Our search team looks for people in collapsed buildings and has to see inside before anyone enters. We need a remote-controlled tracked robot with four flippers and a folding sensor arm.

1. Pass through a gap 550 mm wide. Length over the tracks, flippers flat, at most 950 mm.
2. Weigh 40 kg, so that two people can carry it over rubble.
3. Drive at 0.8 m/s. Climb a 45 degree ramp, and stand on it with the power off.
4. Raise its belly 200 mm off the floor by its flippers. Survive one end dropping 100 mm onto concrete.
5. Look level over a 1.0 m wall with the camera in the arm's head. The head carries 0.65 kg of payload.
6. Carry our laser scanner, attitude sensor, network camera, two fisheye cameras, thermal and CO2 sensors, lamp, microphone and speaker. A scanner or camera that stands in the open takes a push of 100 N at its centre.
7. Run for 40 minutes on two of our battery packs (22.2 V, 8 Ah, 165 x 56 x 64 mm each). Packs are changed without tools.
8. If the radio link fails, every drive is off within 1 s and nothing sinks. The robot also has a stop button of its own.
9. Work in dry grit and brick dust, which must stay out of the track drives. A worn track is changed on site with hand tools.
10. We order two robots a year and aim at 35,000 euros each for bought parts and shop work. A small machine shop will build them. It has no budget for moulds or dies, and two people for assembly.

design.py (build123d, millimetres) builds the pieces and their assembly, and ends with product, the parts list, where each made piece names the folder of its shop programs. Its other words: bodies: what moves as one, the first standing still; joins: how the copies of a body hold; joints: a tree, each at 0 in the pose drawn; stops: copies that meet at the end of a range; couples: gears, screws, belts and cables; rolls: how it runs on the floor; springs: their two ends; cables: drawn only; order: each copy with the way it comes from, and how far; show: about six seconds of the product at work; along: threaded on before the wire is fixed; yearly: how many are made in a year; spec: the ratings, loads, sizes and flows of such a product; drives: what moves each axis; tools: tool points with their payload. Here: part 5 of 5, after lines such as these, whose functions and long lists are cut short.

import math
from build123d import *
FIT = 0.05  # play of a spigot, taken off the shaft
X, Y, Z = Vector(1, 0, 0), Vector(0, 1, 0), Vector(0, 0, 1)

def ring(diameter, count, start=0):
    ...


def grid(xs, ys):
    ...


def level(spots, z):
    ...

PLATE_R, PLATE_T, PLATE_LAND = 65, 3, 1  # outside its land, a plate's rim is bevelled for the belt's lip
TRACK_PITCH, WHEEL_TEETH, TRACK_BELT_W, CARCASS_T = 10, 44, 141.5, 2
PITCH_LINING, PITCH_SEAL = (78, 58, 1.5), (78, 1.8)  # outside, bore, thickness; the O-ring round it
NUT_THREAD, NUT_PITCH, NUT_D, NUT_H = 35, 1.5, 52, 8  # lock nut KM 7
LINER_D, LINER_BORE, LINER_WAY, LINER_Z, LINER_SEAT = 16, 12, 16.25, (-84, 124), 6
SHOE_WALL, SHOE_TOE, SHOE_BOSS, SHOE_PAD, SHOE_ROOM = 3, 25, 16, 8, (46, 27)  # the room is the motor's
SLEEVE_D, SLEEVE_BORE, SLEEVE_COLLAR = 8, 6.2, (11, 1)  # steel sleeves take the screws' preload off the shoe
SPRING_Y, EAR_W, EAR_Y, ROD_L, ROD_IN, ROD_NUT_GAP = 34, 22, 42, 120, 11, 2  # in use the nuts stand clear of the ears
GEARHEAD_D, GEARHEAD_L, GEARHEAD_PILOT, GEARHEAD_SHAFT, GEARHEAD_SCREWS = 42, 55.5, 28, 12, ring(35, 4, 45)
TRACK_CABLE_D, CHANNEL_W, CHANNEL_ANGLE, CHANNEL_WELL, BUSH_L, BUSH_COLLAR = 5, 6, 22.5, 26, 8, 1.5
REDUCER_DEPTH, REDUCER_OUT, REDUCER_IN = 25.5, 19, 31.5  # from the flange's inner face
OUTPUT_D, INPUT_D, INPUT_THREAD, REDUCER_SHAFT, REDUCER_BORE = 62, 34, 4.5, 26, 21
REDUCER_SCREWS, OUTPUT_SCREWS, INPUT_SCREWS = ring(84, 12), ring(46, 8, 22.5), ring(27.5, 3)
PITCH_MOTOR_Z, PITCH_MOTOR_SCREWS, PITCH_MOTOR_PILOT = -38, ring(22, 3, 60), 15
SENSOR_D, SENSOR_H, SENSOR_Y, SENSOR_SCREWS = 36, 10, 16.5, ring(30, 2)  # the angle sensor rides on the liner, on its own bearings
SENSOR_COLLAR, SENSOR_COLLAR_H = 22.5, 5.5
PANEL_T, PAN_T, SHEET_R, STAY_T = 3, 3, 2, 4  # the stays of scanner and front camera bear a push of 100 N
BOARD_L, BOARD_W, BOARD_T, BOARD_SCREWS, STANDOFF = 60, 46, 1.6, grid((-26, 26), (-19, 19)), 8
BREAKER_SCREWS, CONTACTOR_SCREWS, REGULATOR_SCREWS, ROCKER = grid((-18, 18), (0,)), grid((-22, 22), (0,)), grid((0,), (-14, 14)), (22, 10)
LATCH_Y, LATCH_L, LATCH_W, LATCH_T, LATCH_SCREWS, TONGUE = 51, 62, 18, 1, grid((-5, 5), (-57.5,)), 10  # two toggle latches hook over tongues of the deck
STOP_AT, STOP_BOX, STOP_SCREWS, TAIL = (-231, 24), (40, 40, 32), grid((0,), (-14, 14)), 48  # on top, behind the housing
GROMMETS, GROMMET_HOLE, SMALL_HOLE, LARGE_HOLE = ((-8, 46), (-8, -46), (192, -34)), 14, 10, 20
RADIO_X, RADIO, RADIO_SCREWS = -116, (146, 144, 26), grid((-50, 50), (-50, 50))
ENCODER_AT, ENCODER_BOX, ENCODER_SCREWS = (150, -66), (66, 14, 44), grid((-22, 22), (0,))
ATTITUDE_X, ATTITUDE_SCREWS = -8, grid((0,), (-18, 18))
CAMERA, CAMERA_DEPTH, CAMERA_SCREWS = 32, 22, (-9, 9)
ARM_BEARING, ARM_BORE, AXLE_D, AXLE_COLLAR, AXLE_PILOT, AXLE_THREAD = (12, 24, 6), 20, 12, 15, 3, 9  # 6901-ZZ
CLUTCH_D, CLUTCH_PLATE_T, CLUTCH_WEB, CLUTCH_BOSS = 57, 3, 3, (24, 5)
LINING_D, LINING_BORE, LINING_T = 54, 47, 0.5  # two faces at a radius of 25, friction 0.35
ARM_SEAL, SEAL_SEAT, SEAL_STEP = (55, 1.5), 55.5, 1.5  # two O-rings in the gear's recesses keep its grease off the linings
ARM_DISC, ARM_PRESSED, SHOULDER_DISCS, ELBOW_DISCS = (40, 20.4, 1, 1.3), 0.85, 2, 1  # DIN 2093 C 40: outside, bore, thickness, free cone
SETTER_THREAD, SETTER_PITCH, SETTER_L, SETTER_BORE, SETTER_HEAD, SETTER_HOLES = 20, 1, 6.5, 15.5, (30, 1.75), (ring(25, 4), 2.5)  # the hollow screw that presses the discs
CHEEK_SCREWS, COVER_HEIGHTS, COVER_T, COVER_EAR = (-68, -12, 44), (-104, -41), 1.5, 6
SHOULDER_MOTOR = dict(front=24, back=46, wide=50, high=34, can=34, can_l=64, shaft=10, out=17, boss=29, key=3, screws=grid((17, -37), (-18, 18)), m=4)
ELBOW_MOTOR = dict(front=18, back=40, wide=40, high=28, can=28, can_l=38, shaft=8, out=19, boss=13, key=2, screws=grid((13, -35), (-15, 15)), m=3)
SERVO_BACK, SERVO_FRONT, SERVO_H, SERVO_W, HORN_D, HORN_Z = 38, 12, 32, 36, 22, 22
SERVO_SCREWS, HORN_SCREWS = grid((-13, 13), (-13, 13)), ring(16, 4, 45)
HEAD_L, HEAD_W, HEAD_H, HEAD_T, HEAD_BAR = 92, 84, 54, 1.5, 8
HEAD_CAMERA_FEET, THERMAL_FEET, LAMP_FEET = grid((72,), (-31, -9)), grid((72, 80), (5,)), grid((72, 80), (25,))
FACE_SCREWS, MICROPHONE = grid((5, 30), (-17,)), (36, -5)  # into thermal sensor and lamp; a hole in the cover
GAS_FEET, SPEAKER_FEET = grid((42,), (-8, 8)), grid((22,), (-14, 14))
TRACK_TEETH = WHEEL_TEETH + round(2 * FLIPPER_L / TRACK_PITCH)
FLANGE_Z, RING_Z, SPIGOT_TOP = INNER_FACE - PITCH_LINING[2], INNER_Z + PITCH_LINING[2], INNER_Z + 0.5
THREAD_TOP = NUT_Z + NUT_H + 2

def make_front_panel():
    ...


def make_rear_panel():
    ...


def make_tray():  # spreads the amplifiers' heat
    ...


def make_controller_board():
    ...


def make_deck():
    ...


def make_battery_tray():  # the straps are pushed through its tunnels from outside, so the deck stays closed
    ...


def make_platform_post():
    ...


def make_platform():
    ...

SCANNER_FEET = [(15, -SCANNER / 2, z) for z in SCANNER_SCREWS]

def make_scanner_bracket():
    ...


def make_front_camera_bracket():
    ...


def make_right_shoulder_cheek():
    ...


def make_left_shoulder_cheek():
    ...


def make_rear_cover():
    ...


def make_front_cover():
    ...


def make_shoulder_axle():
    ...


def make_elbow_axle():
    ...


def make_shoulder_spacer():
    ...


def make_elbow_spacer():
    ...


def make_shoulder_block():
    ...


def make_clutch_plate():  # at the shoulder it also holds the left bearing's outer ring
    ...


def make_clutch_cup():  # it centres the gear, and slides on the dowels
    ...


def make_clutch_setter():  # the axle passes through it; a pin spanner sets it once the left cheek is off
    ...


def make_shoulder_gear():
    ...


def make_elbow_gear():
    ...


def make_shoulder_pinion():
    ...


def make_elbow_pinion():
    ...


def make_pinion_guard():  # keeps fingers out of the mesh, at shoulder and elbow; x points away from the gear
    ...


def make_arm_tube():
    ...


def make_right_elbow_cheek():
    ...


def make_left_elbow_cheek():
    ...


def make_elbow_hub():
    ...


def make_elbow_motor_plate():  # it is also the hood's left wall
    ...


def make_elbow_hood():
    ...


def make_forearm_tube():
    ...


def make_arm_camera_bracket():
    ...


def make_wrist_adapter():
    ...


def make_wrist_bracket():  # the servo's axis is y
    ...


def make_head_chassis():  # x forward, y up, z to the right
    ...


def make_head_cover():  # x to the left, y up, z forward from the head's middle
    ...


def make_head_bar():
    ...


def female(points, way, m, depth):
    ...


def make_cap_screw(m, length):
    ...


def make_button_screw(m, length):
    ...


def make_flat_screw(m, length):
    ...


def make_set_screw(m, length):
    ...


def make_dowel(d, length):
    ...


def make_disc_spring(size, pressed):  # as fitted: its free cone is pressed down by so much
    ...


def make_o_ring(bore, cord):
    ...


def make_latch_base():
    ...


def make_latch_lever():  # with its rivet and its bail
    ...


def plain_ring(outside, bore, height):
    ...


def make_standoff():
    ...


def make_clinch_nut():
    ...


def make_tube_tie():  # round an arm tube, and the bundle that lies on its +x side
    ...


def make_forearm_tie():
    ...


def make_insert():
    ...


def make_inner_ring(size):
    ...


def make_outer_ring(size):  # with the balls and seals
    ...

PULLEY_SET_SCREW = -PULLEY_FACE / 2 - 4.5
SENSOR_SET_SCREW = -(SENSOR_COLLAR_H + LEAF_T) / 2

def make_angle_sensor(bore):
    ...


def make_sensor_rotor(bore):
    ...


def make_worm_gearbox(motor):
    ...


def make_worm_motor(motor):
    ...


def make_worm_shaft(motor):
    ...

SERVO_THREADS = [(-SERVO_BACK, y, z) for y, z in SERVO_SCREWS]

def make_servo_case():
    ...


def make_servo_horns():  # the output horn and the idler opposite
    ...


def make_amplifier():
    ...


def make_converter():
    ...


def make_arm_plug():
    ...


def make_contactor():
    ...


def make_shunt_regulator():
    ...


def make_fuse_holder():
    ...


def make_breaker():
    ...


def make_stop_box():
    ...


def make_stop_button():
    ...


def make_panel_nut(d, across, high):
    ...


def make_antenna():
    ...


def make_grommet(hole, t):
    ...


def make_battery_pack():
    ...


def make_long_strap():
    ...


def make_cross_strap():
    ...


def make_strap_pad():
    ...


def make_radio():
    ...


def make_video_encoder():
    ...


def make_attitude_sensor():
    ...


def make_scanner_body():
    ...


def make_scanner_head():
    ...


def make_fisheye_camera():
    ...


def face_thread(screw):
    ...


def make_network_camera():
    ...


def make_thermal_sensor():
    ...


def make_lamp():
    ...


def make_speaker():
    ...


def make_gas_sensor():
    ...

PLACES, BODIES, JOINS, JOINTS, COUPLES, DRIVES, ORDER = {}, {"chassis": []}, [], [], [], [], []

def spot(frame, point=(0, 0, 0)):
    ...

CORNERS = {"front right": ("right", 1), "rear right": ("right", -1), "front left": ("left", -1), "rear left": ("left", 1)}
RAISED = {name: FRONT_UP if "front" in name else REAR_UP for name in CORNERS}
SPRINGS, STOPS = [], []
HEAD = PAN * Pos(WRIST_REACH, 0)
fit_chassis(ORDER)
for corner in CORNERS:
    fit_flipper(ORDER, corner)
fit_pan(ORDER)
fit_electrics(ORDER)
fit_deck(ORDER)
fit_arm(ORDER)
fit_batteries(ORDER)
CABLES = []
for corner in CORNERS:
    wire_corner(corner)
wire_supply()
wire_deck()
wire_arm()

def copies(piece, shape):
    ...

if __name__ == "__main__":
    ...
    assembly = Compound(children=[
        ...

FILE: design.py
        *copies("12 V converter", make_converter()),  # 12 V converter
        *copies("5 V converter", make_converter()),  # 5 V converter
        *copies("Tray", make_tray()),  # Tray
        *copies("Amplifier", make_amplifier()),  # Amplifier
        *copies("Standoff", make_standoff()),  # Standoff
        *copies("Controller board", make_controller_board()),  # Controller board
        *copies("Front panel", make_front_panel()),  # Front panel
        *copies("Contactor", make_contactor()),  # Contactor
        *copies("Shunt regulator", make_shunt_regulator()),  # Shunt regulator
        *copies("Rear panel", make_rear_panel()),  # Rear panel
        *copies("Main breaker", make_breaker()),  # Main breaker
        *copies("Fuse holder", make_fuse_holder()),  # Fuse holder
        *copies("Deck", make_deck()),  # Deck
        *copies("Latch base", make_latch_base()),  # Latch base
        *copies("Latch lever", make_latch_lever()),  # Latch lever
        *copies("Grommet", make_grommet(GROMMET_HOLE, PANEL_T)),  # Grommet
        *copies("Radio", make_radio()),  # Radio
        *copies("Video encoder", make_video_encoder()),  # Video encoder
        *copies("Attitude sensor", make_attitude_sensor()),  # Attitude sensor
        *copies("Front camera bracket", make_front_camera_bracket()),  # Front camera bracket
        *copies("Fisheye camera", make_fisheye_camera()),  # Fisheye camera
        *copies("Platform post", make_platform_post()),  # Platform post
        *copies("Platform", make_platform()),  # Platform
        *copies("Left shoulder cheek", make_left_shoulder_cheek()),  # Left shoulder cheek
        *copies("Shoulder gearbox", make_worm_gearbox(SHOULDER_MOTOR)),  # Shoulder gearbox
        *copies("Shoulder motor shaft", make_worm_shaft(SHOULDER_MOTOR)),  # Shoulder motor shaft
        *copies("Shoulder motor", make_worm_motor(SHOULDER_MOTOR)),  # Shoulder motor
        *copies("Shoulder pinion", make_shoulder_pinion()),  # Shoulder pinion
        *copies("Pinion guard", make_pinion_guard()),  # Pinion guard
        *copies("Shoulder block", make_shoulder_block()),  # Shoulder block
        *copies("Shoulder spacer", make_shoulder_spacer()),  # Shoulder spacer
        *copies("Bearing 6901 inner ring", make_inner_ring(ARM_BEARING)),  # Bearing 6901 inner ring
        *copies("Bearing 6901 outer ring", make_outer_ring(ARM_BEARING)),  # Bearing 6901 outer ring
        *copies("Arm tube", make_arm_tube()),  # Arm tube
        *copies("Dowel 3x16", make_dowel(3, 16)),  # Dowel 3x16
        *copies("Dowel 5x12", make_dowel(5, 12)),  # Dowel 5x12
        *copies("Clutch plate", make_clutch_plate()),  # Clutch plate
        *copies("Clutch lining", plain_ring(LINING_D, LINING_BORE, LINING_T)),  # Clutch lining
        *copies("Clutch seal", make_o_ring(*ARM_SEAL)),  # Clutch seal
        *copies("Shoulder gear", make_shoulder_gear()),  # Shoulder gear
        *copies("Clutch cup", make_clutch_cup()),  # Clutch cup
        *copies("Disc spring", make_disc_spring(ARM_DISC, ARM_PRESSED)),  # Disc spring
        *copies("Clutch setter", make_clutch_setter()),  # Clutch setter
        *copies("Arm sensor rotor", make_sensor_rotor(AXLE_D + FIT)),  # Arm sensor rotor
        *copies("Arm sensor", make_angle_sensor(AXLE_D)),  # Arm sensor
        *copies("Shoulder axle", make_shoulder_axle()),  # Shoulder axle
        *copies("Elbow hub", make_elbow_hub()),  # Elbow hub
        *copies("Elbow spacer", make_elbow_spacer()),  # Elbow spacer
        *copies("Elbow motor plate", make_elbow_motor_plate()),  # Elbow motor plate
        *copies("Elbow gearbox", make_worm_gearbox(ELBOW_MOTOR)),  # Elbow gearbox
        *copies("Elbow motor shaft", make_worm_shaft(ELBOW_MOTOR)),  # Elbow motor shaft
        *copies("Elbow motor", make_worm_motor(ELBOW_MOTOR)),  # Elbow motor
        *copies("Elbow hood", make_elbow_hood()),  # Elbow hood
        *copies("Insert M3", make_insert()),  # Insert M3
        *copies("Elbow pinion", make_elbow_pinion()),  # Elbow pinion
        *copies("Elbow axle", make_elbow_axle()),  # Elbow axle
        *copies("Forearm tube", make_forearm_tube()),  # Forearm tube
        *copies("Arm camera bracket", make_arm_camera_bracket()),  # Arm camera bracket
        *copies("Left elbow cheek", make_left_elbow_cheek()),  # Left elbow cheek
        *copies("Elbow gear", make_elbow_gear()),  # Elbow gear
        *copies("Right elbow cheek", make_right_elbow_cheek()),  # Right elbow cheek
        *copies("Right shoulder cheek", make_right_shoulder_cheek()),  # Right shoulder cheek
        *copies("Rear cover", make_rear_cover()),  # Rear cover
        *copies("Antenna", make_antenna()),  # Antenna
        *copies("Antenna nut", make_panel_nut(6.35, 8, 2)),  # Antenna nut
        *copies("Front cover", make_front_cover()),  # Front cover
        *copies("Large grommet", make_grommet(LARGE_HOLE, COVER_T)),  # Large grommet
        *copies("Arm plug", make_arm_plug()),  # Arm plug
        *copies("Stop box", make_stop_box()),  # Stop box
        *copies("Stop button", make_stop_button()),  # Stop button
        *copies("Scanner bracket", make_scanner_bracket()),  # Scanner bracket
        *copies("Scanner body", make_scanner_body()),  # Scanner body
        *copies("Scanner head", make_scanner_head()),  # Scanner head
        *copies("Wrist adapter", make_wrist_adapter()),  # Wrist adapter
        *copies("Servo case", make_servo_case()),  # Servo case
        *copies("Servo horns", make_servo_horns()),  # Servo horns
        *copies("Wrist bracket", make_wrist_bracket()),  # Wrist bracket
        *copies("Head chassis", make_head_chassis()),  # Head chassis
        *copies("Small grommet", make_grommet(SMALL_HOLE, COVER_T)),  # Small grommet
        *copies("Clinch nut", make_clinch_nut()),  # Clinch nut
        *copies("Network camera", make_network_camera()),  # Network camera
        *copies("Thermal sensor", make_thermal_sensor()),  # Thermal sensor
        *copies("Lamp", make_lamp()),  # Lamp
        *copies("Speaker", make_speaker()),  # Speaker
        *copies("Gas sensor", make_gas_sensor()),  # Gas sensor
        *copies("Head bar", make_head_bar()),  # Head bar
        *copies("Head cover", make_head_cover()),  # Head cover
        *copies("Tube tie", make_tube_tie()),  # Tube tie
        *copies("Forearm tie", make_forearm_tie()),  # Forearm tie
        *copies("Battery pack", make_battery_pack()),  # Battery pack
        *copies("Battery tray", make_battery_tray()),  # Battery tray
        *copies("Long strap", make_long_strap()),  # Long strap
        *copies("Cross strap", make_cross_strap()),  # Cross strap
        *copies("Strap pad", make_strap_pad()),  # Strap pad
        *copies("Button screw M2.5x5", make_button_screw(2.5, 5)),  # Button screw M2.5x5
        *copies("Button screw M3x10", make_button_screw(3, 10)),  # Button screw M3x10
        *copies("Button screw M3x12", make_button_screw(3, 12)),  # Button screw M3x12
        *copies("Button screw M3x5", make_button_screw(3, 5)),  # Button screw M3x5
        *copies("Button screw M3x6", make_button_screw(3, 6)),  # Button screw M3x6
        *copies("Button screw M3x8", make_button_screw(3, 8)),  # Button screw M3x8
        *copies("Button screw M4x8", make_button_screw(4, 8)),  # Button screw M4x8
        *copies("Button screw M4x10", make_button_screw(4, 10)),  # Button screw M4x10
        *copies("Button screw M4x12", make_button_screw(4, 12)),  # Button screw M4x12
        *copies("Button screw M4x14", make_button_screw(4, 14)),  # Button screw M4x14
        *copies("Button screw M5x10", make_button_screw(5, 10)),  # Button screw M5x10
        *copies("Button screw M5x12", make_button_screw(5, 12)),  # Button screw M5x12
        *copies("Cap screw M3x10", make_cap_screw(3, 10)),  # Cap screw M3x10
        *copies("Cap screw M3x14", make_cap_screw(3, 14)),  # Cap screw M3x14
        *copies("Cap screw M3x8", make_cap_screw(3, 8)),  # Cap screw M3x8
        *copies("Cap screw M4x12", make_cap_screw(4, 12)),  # Cap screw M4x12
        *copies("Cap screw M4x16", make_cap_screw(4, 16)),  # Cap screw M4x16
        *copies("Cap screw M4x20", make_cap_screw(4, 20)),  # Cap screw M4x20
        *copies("Cap screw M6x16", make_cap_screw(6, 16)),  # Cap screw M6x16
        *copies("Flat screw M3x8", make_flat_screw(3, 8)),  # Flat screw M3x8
        *copies("Flat screw M4x14", make_flat_screw(4, 14)),  # Flat screw M4x14
        *copies("Set screw M3x3", make_set_screw(3, 3)),  # Set screw M3x3
        *copies("Set screw M3x5", make_set_screw(3, 5)),  # Set screw M3x5
    ])

BLACK, HARD, BARE, TREAD = "#1d1d20 anodised aluminium", "dark grey hard anodised aluminium", "aluminium", "#2a2b2d rubber"
AL, AL_HARD, AL_SHEET = "aluminium 6061-T6", "aluminium 7075-T6", "aluminium 5052-H32"
GEAR_STEEL = "alloy steel 42CrMo4"  # bought quenched and tempered to 32 HRC, and cut so
MADE = {
    "Track bar": ("TPU", TREAD), "Track fin": ("TPU", TREAD), "Track lip": ("TPU", TREAD), "Pressure ring": (AL_HARD, BARE), "Pinion housing": (AL, BARE),
    "Gear case": ("PA12", "black plastic"), "Nose shoe": ("PA12", "black plastic"), "Guide block": (AL_HARD, HARD),
    "Inner plate": (AL, BLACK), "Outer plate": (AL, BLACK), "Pivot shaft": (AL_HARD, HARD), "Cable liner": (AL, BARE), "Outer hub": (AL, BARE),
    "Drive hub": (AL_HARD, BARE), "Drive rim": (AL_HARD, HARD), "Idler wheel": (AL_HARD, HARD), "Idler axle": (AL_HARD, BARE),
    "Tension spring": ("spring steel", "steel"), "Motor mount": (AL, BARE), "Belt skid": ("acetal (POM)", "white plastic"),
    "Reducer pulley": (AL, BARE), "Pitch motor bracket": (AL, BARE), "Sensor bracket": ("stainless spring steel 301", "stainless steel"),
    "Side wall": (AL_HARD, BLACK), "Bulkhead": (AL, BARE), "Belly pan": (AL_SHEET, BLACK), "Front panel": (AL_SHEET, BLACK), "Rear panel": (AL_SHEET, BLACK),
    "Tray": (AL_SHEET, BARE), "Controller board": ("FR4", "green"), "Deck": (AL_SHEET, BLACK), "Platform post": (AL, BARE), "Platform": (AL, BLACK),
    "Scanner bracket": (AL_SHEET, BLACK), "Front camera bracket": (AL_SHEET, BLACK),
    "Right shoulder cheek": (AL, BLACK), "Left shoulder cheek": (AL, BLACK), "Rear cover": (AL_SHEET, BLACK), "Front cover": (AL_SHEET, BLACK),
    "Shoulder axle": ("stainless steel 303", "stainless steel"), "Shoulder block": (AL, BLACK), "Shoulder spacer": (AL, BARE), "Elbow spacer": (AL, BARE),
    "Shoulder gear": (GEAR_STEEL, "blackened steel"), "Shoulder pinion": (GEAR_STEEL, "blackened steel"), "Arm tube": (AL_HARD, "#e8e8e8 aluminium"),
    "Right elbow cheek": (AL, BLACK), "Left elbow cheek": (AL, BLACK), "Elbow axle": ("stainless steel 303", "stainless steel"),
    "Elbow gear": (AL_HARD, HARD), "Elbow pinion": (GEAR_STEEL, "blackened steel"), "Pinion guard": ("PA12", "black plastic"), "Elbow hub": (AL, BARE),
    "Elbow motor plate": (AL, BLACK), "Elbow hood": ("PA12", "black plastic"), "Forearm tube": (AL, BLACK), "Arm camera bracket": (AL_SHEET, BARE),
    "Wrist adapter": (AL, BARE), "Wrist bracket": (AL_SHEET, BARE), "Head chassis": (AL_SHEET, BLACK), "Head cover": (AL_SHEET, BLACK), "Head bar": (AL, BARE),
    "Clutch plate": (AL_HARD, BARE), "Clutch cup": (AL_HARD, HARD), "Clutch setter": ("stainless steel 303", "stainless steel"), "Battery tray": ("PA12", "black plastic"),
}


def bought(name, material, finish, grams, threads=None, **more):
    return {"bought": name, "material": material, "finish": finish, "grams": grams, **({"threads": threads} if threads else {}), **more}


def under(spots):
    return female(level(spots, 0), -Z, 3, 7)


def fine(male, d, pitch, start, end):
    return [{"male": male, "d": d, "pitch": pitch, "from": (0, 0, start), "to": (0, 0, end)}]


REDUCER = "strain wave reducer, hollow unit 20, 160 to 1, 40 N m, bore 21"
TRACK_MOTOR = "DC motor 24 V 150 W 6 A, 177 mN m, with planetary gearbox 42 mm 19 to 1, spring-applied brake 0.4 N m and encoder"
PITCH_MOTOR = "DC motor 24 V 150 W 6 A, 177 mN m, with spring-applied brake 0.4 N m and encoder"
SHOULDER_WORM = "worm gear motor 24 V 40 W, 12 rpm, 8 N m, self-locking, keyed shaft 10 mm in ball bearings"
ELBOW_WORM = "worm gear motor 24 V 20 W, 13 rpm, 3.5 N m, self-locking, keyed shaft 8 mm in ball bearings"
SERVO = "integrated bus servo 24 V 1.5 A, RS-485, 2 N m steady, 6 N m stall, with spring-applied brake, horn and idler"
PIVOT_SENSOR = f"absolute magnetic angle encoder 5 V, hollow shaft {LINER_D} mm in its own ball bearings, with set collar"
STOP_UNIT = "emergency stop button 30 mm in a box 40 x 40, latching, 2 NC, 24 V 3 A"
SCANNER_UNIT = "laser range scanner 5 V 2.5 W, 240 degrees, 4 m"
STANDARDS = {"Cap": "ISO4762", "Button": "ISO7380", "Flat": "ISO10642", "Set": "ISO4026"}
BOUGHT = {
    # Cap screws are class 12.9: those on a reducer's output grip 160 N m. The others are A2-70.
    **{piece: {"bought": f"{STANDARDS[piece.split()[0]]} {piece.split()[-1]}", "finish": "blackened steel" if "Cap" in piece else "stainless steel"} for piece in PLACES if " screw M" in piece},
    **{f"Bearing {size} {part} ring": {"bought": f"BEARING {size}"} for size in (6804, 6805, 6901) for part in ("inner", "outer")},
    **{f"Bearing 6806 {part} ring": bought("thin section bearing 30 x 42 x 7, radial, 2.9 kN", "bearing steel", "ground steel", grams) for part, grams in (("inner", 10), ("outer", 15))},
    **{f"Dowel {size}": {"bought": f"ISO2338 {size}"} for size in ("3x16", "4x10", "4x16", "4x35", "5x12")},
    "Circlip": bought("shaft circlip DIN 471 25 x 1.2, groove 23.9 x 1.3", "spring steel", "blackened steel", 1.8, flexible=True),
    "Pinion circlip": bought("shaft circlip DIN 471 20 x 1.2, groove 19 x 1.3", "spring steel", "blackened steel", 1.3, flexible=True),
    "Shim ring": bought("shim ring 20 x 28 x 0.5, steel, DIN 988", "steel", "steel", 1.2),
    "Shoe sleeve": bought(f"flanged spacer sleeve {SLEEVE_D} x {SLEEVE_BORE} x {SHOE_PAD}, zinc steel", "zinc steel", "zinc steel", 1.6),
    "Cable bush": bought(f"split rubber cable bush, for a {LINER_BORE} mm hole and a {TRACK_CABLE_D} mm cable", "rubber", "black rubber", 1.2),
    "Draw rod": {"bought": f"ROD M6x{ROD_L}"}, "Draw nut": {"bought": "ISO7040 M6"},
    "Slotted nut": bought("slotted lock nut KM 7, DIN 981, M35x1.5, 52 x 8", "steel", "blackened steel", 60, fine(False, NUT_THREAD, NUT_PITCH, 0, NUT_H)),
    "Disc spring": bought("disc spring 40 x 20.4 x 1, series C of DIN 2093, 1020 N", "spring steel 51CrV4", "blackened steel", 7.3),
    "Pitch disc spring": bought("disc spring 71 x 36 x 2, series C of DIN 2093, 5140 N", "spring steel 51CrV4", "blackened steel", 46),
    **{piece: bought(f"friction lining ring {outside} x {bore} x {t}, dry, friction 0.35", "phenolic laminate", "brown plastic", grams)
       for piece, (outside, bore, t), grams in (("Clutch lining", (LINING_D, LINING_BORE, LINING_T), 0.5), ("Pitch lining", PITCH_LINING, 5.5))},
    **{piece: {"bought": f"ORING {bore}x{cord}"} for piece, (bore, cord) in (("Clutch seal", ARM_SEAL), ("Pitch seal", PITCH_SEAL))},
    "Track belt": bought(f"timing belt T10, {TRACK_BELT_W} wide, endless, {TRACK_TEETH * TRACK_PITCH} long, {TRACK_TEETH} teeth, polyurethane with aramid cords and two K10 guides", "TPU", TREAD, 550, flexible=True),
    "P-clip": bought("nylon P-clip 5 mm, 10 wide, M4, black", "PA6", "black plastic", 0.6, flexible=True),
    **{f"Latch {part}": bought(f"toggle latch {LATCH_L} x {LATCH_W}, wire bail, zinc steel, 300 N", "zinc steel", "zinc steel", grams) for part, grams in (("base", 8), ("lever", 7))},
    "Gap filler": bought("thermal gap filler, two-part silicone, 3 W/m K", "silicone", "grey rubber", 2),
    "Insert M3": {"bought": "INSERT M3x4"}, "Clinch nut": {"bought": "CLINCH M3"},
    **{piece: bought(f"cable tie 2.5 x {length}, nylon, 80 N", "PA6", "black plastic", 0.3, flexible=True) for piece, length in (("Tube tie", 100), ("Forearm tie", 160), ("Motor tie", 160))},
    "Standoff": bought("male-female hexagon standoff M3 x 8 + 4, 5.5 across flats, brass", "brass", "nickel", 1.6, fine(True, 3, 0.5, 0, -4) + fine(False, 3, 0.5, STANDOFF, STANDOFF - 6)),
    "Reducer housing": bought(REDUCER, "alloy steel", "grey steel", 938),
    "Reducer output": bought(REDUCER, "bearing steel", "bright steel", 276, female(level(OUTPUT_SCREWS, REDUCER_OUT), Z, 4, 6)),
    "Reducer input": bought(REDUCER, "alloy steel", "bright steel", 120, female(level(ring(27.5, 6), -REDUCER_IN), -Z, 3, INPUT_THREAD)),
    "Pitch motor": bought(PITCH_MOTOR, "steel", "black steel", 470, female(level(PITCH_MOTOR_SCREWS, 0), Z, 3, 6)),
    "Pitch brake": bought(PITCH_MOTOR, "steel", "steel", 70), "Pitch encoder": bought(PITCH_MOTOR, "PA6-GF30", "black plastic", 15),
    "Pitch motor shaft": bought(PITCH_MOTOR, "steel", "steel", 10),
    "Motor pulley": bought("timing pulley HTD 5M, 14 teeth, 9 mm belt, bore 6", "aluminium 6061", BARE, 13, female([(7.5, 0, PULLEY_SET_SCREW)], X, 3, 4.5)),
    "Timing belt": bought("timing belt round-tooth 5 mm, 9 wide, endless, 350 long, 70 teeth", "rubber", "black rubber", 12, flexible=True),
    "Track gearhead": bought(TRACK_MOTOR, "steel", "steel", 320, female(level(GEARHEAD_SCREWS, 0), Z, 4, 10)),
    "Track motor": bought(TRACK_MOTOR, "steel", "black steel", 480), "Track encoder": bought(TRACK_MOTOR, "PA6-GF30", "black plastic", 15),
    "Track brake": bought(TRACK_MOTOR, "steel", "steel", 70), "Track motor shaft": bought(TRACK_MOTOR, "steel", "steel", 40),
    "Bevel gear": bought("bevel ring gear, module 2, 54 teeth, hardened, bore 48, with bolt and pin holes", "steel", "blackened steel", 370),
    "Bevel pinion": bought("bevel pinion, module 2, 18 teeth, hardened, with ground stem 20 and bore 12 with keyway", "steel", "blackened steel", 115),
    "Pivot sensor": bought(PIVOT_SENSOR, "aluminium", "black paint", 22, female(level(SENSOR_SCREWS, 0), -Z, 3, 6)),
    "Pivot sensor rotor": bought(PIVOT_SENSOR, "stainless steel", "stainless steel", 16, female([(0, -SENSOR_COLLAR / 2, SENSOR_SET_SCREW)], -Y, 3, 3.2)),
    **{f"Arm sensor{part}": bought(f"absolute magnetic angle encoder 5 V, hollow shaft {AXLE_D} mm", material, finish, grams)
       for part, material, finish, grams in (("", "PA6-GF30", "black plastic", 9), (" rotor", "stainless steel", "stainless steel", 6))},
    "Shoulder gearbox": bought(SHOULDER_WORM, "aluminium", "black paint", 380, female(level(SHOULDER_MOTOR["screws"], 0), Z, 4, 8)),
    "Shoulder motor": bought(SHOULDER_WORM, "steel", "black paint", 260), "Shoulder motor shaft": bought(SHOULDER_WORM, "steel", "steel", 25),
    "Elbow gearbox": bought(ELBOW_WORM, "aluminium", "#23379c paint", 170, female(level(ELBOW_MOTOR["screws"], 0), Z, 3, 8)),
    "Elbow motor": bought(ELBOW_WORM, "steel", "black paint", 90), "Elbow motor shaft": bought(ELBOW_WORM, "steel", "steel", 15),
    "Servo case": bought(SERVO, "PA6-GF30", "#3a3836 plastic", 120, female(SERVO_THREADS, -X, 3, 7)),
    "Servo horns": bought(SERVO, "aluminium", BARE, 12, female(level(HORN_SCREWS, HORN_Z), Z, 2.5, 3.8) + female(level(HORN_SCREWS, -HORN_Z), -Z, 2.5, 3.8)),
    "Amplifier": bought("DC servo amplifier 24 V, 8 A steady, 15 A peak", "aluminium", "#28406e paint", 85),
    "Fuse block": bought("blade fuse block 32 V 100 A, eight 10 A fuses, a second bus with 3, 3, 2 and 4 A, and a minus bar", "PBT-GF30", "black plastic", 130),
    "12 V converter": bought("DC-DC converter 24 V to 12 V 3 A", "aluminium", BARE, 60), "5 V converter": bought("DC-DC converter 24 V to 5 V 3 A", "aluminium", BARE, 50),
    "Contactor": bought("contactor relay 24 V coil, two poles, 60 A", "PBT-GF30", "black plastic", 100, under(CONTACTOR_SCREWS)),
    "Shunt regulator": bought("shunt regulator 26.5 V, 15 W steady, 300 W for 1 s", "aluminium", BARE, 40, under(REGULATOR_SCREWS)),
    "Fuse holder": bought("mini blade fuse holder 32 V, with 15, 3, 2 and 2 A fuses", "PBT-GF30", "black plastic", 30, under(CONTACTOR_SCREWS)),
    "Main breaker": bought("circuit breaker switch 32 V 50 A, with flush rocker", "PBT-GF30", "black plastic", 65, under(BREAKER_SCREWS)),
    "Stop box": bought(STOP_UNIT, "PC", "yellow plastic", 35, under(STOP_SCREWS)), "Stop button": bought(STOP_UNIT, "PA6", "red plastic", 10),
    "Antenna": bought("rod antenna 5 GHz with knuckle and SMA bulkhead socket", "TPE", "black plastic", 18, fine(True, 6.35, 0.7, 0, -8)),
    "Antenna nut": bought("panel nut 1/4-36 for SMA", "brass", "brass", 0.4, fine(False, 6.35, 0.7, 0, 2)),
    "Arm plug": bought("flanged hybrid connector, keyed, 10 A power and signal poles", "PA6", "#d6c44a plastic", 14),
    **{piece: bought(f"rubber grommet for a {hole} mm hole, {hole} x {hole - 4}, {t} mm panel", "rubber", "black rubber", grams)
       for piece, hole, t, grams in (("Grommet", GROMMET_HOLE, PANEL_T, 0.7), ("Small grommet", SMALL_HOLE, COVER_T, 0.4), ("Large grommet", LARGE_HOLE, COVER_T, 0.9))},
    "Battery pack": bought("lithium polymer battery pack 22.2 V 8 Ah, 6 cells, with 50 A protection board and thermistor", "lithium cells", "#3a1820 plastic", 1200),
    "Long strap": bought("hook-and-loop strap 30 x 600", "fabric", "#e8622c fabric", 10, flexible=True),
    "Cross strap": bought("hook-and-loop strap 30 x 500", "fabric", "#e8622c fabric", 8, flexible=True),
    "Strap pad": bought("webbing strap pad 40 x 104 x 4", "fabric", "#86b02c fabric", 6),
    "Radio": bought("wireless LAN bridge 5 GHz with Ethernet switch, RS-485 server and watchdog relay, 12 V 8 W", "ABS", "#b3a45c plastic", 330, under(RADIO_SCREWS)),
    "Video encoder": bought("video and scanner network server 12 V 3 W", "ABS", "white plastic", 55, under(ENCODER_SCREWS)),
    "Attitude sensor": bought("three-axis attitude sensor 5 V", "ABS", "dark grey plastic", 25, under(ATTITUDE_SCREWS)),
    "Scanner body": bought(SCANNER_UNIT, "PC", "#d4d0d0 plastic", 130, female(SCANNER_FEET, -Y, 3, 7)), "Scanner head": bought(SCANNER_UNIT, "PC", "#1c1428 plastic", 30),
    "Fisheye camera": bought("CCD camera 12 V 1 W with fisheye lens", "aluminium", "black paint", 60, under(grid(CAMERA_SCREWS, (0,)))),
    "Network camera": bought("network camera 12 V 3 W, with audio, a switched lamp output and a 5 V sensor port", "ABS", "grey plastic", 70, under(HEAD_CAMERA_FEET)),
    "Thermal sensor": bought("thermopile array sensor 5 V", "ABS", "black plastic", 12, under(THERMAL_FEET) + female([face_thread(FACE_SCREWS[0])], X, 3, 7)),
    "Lamp": bought("LED light module 12 V 3 W", "aluminium", "white plastic", 30, under(LAMP_FEET) + female([face_thread(FACE_SCREWS[1])], X, 3, 7)),
    "Speaker": bought("speaker and microphone module 5 V 1 W", "ABS", "black plastic", 20, under(SPEAKER_FEET)),
    "Gas sensor": bought("CO2 sensor module 5 V", "ABS", "#3c2c40 plastic", 25, under(GAS_FEET)),
}
PIECES = {piece: {"folder": piece.lower().replace(" ", "_"), "material": material, "finish": finish} for piece, (material, finish) in MADE.items()}
PIECES["Pivot shaft"]["threads"] = fine(True, NUT_THREAD, NUT_PITCH, THREAD_TOP, RING_Z + PLATE_T)
PIECES["Clutch plate"]["threads"] = fine(False, SETTER_THREAD, SETTER_PITCH, 0, CLUTCH_BOSS[1])
PIECES["Clutch setter"]["threads"] = fine(True, SETTER_THREAD, SETTER_PITCH, -SETTER_L, -1.5 * SETTER_PITCH)
FLAT = {f"{corner} flipper": -RAISED[corner] for corner in CORNERS}

product = {
    "name": "Tracked rescue robot with four flippers",
    "yearly": 2,
    "pieces": {**PIECES, **BOUGHT},
    "bodies": BODIES,
    "joins": JOINS,
    "joints": JOINTS,
    "stops": STOPS,
    "couples": COUPLES,
    "drives": DRIVES,
    "springs": SPRINGS,
    "rolls": {"along": [1, 0, 0], "wheels": []},
    "tools": [{"on": "Head chassis-1", "at": spot(HEAD, (HEAD_L, 0, 0)), "payload_kg": 0.65}],
    "cables": CABLES,
    "order": ORDER,
    "show": [
        {"move": FLAT, "seconds": 1},
        {"move": {"roll": WHEEL_TEETH * TRACK_PITCH, **{f"{corner} track": 360 for corner in CORNERS}}, "seconds": 1.5, "steady": True},
        {"move": {"front right flipper": 50, "front left flipper": 50, "shoulder": -50, "elbow": 100, "head tilt": -60}, "seconds": 2},
        {"move": {"head pan": 60}, "seconds": 0.7},
        {"move": {"head pan": -60}, "seconds": 1},
    ],
    "spec": {"grams": 40000, "volts": 22.2, "run_hours": 0.67,
             "loads": [{"joint": joint, "newton_metres": torque} for joint, torque in (("front right flipper", 63), ("shoulder", 20), ("elbow", 8))]},
}
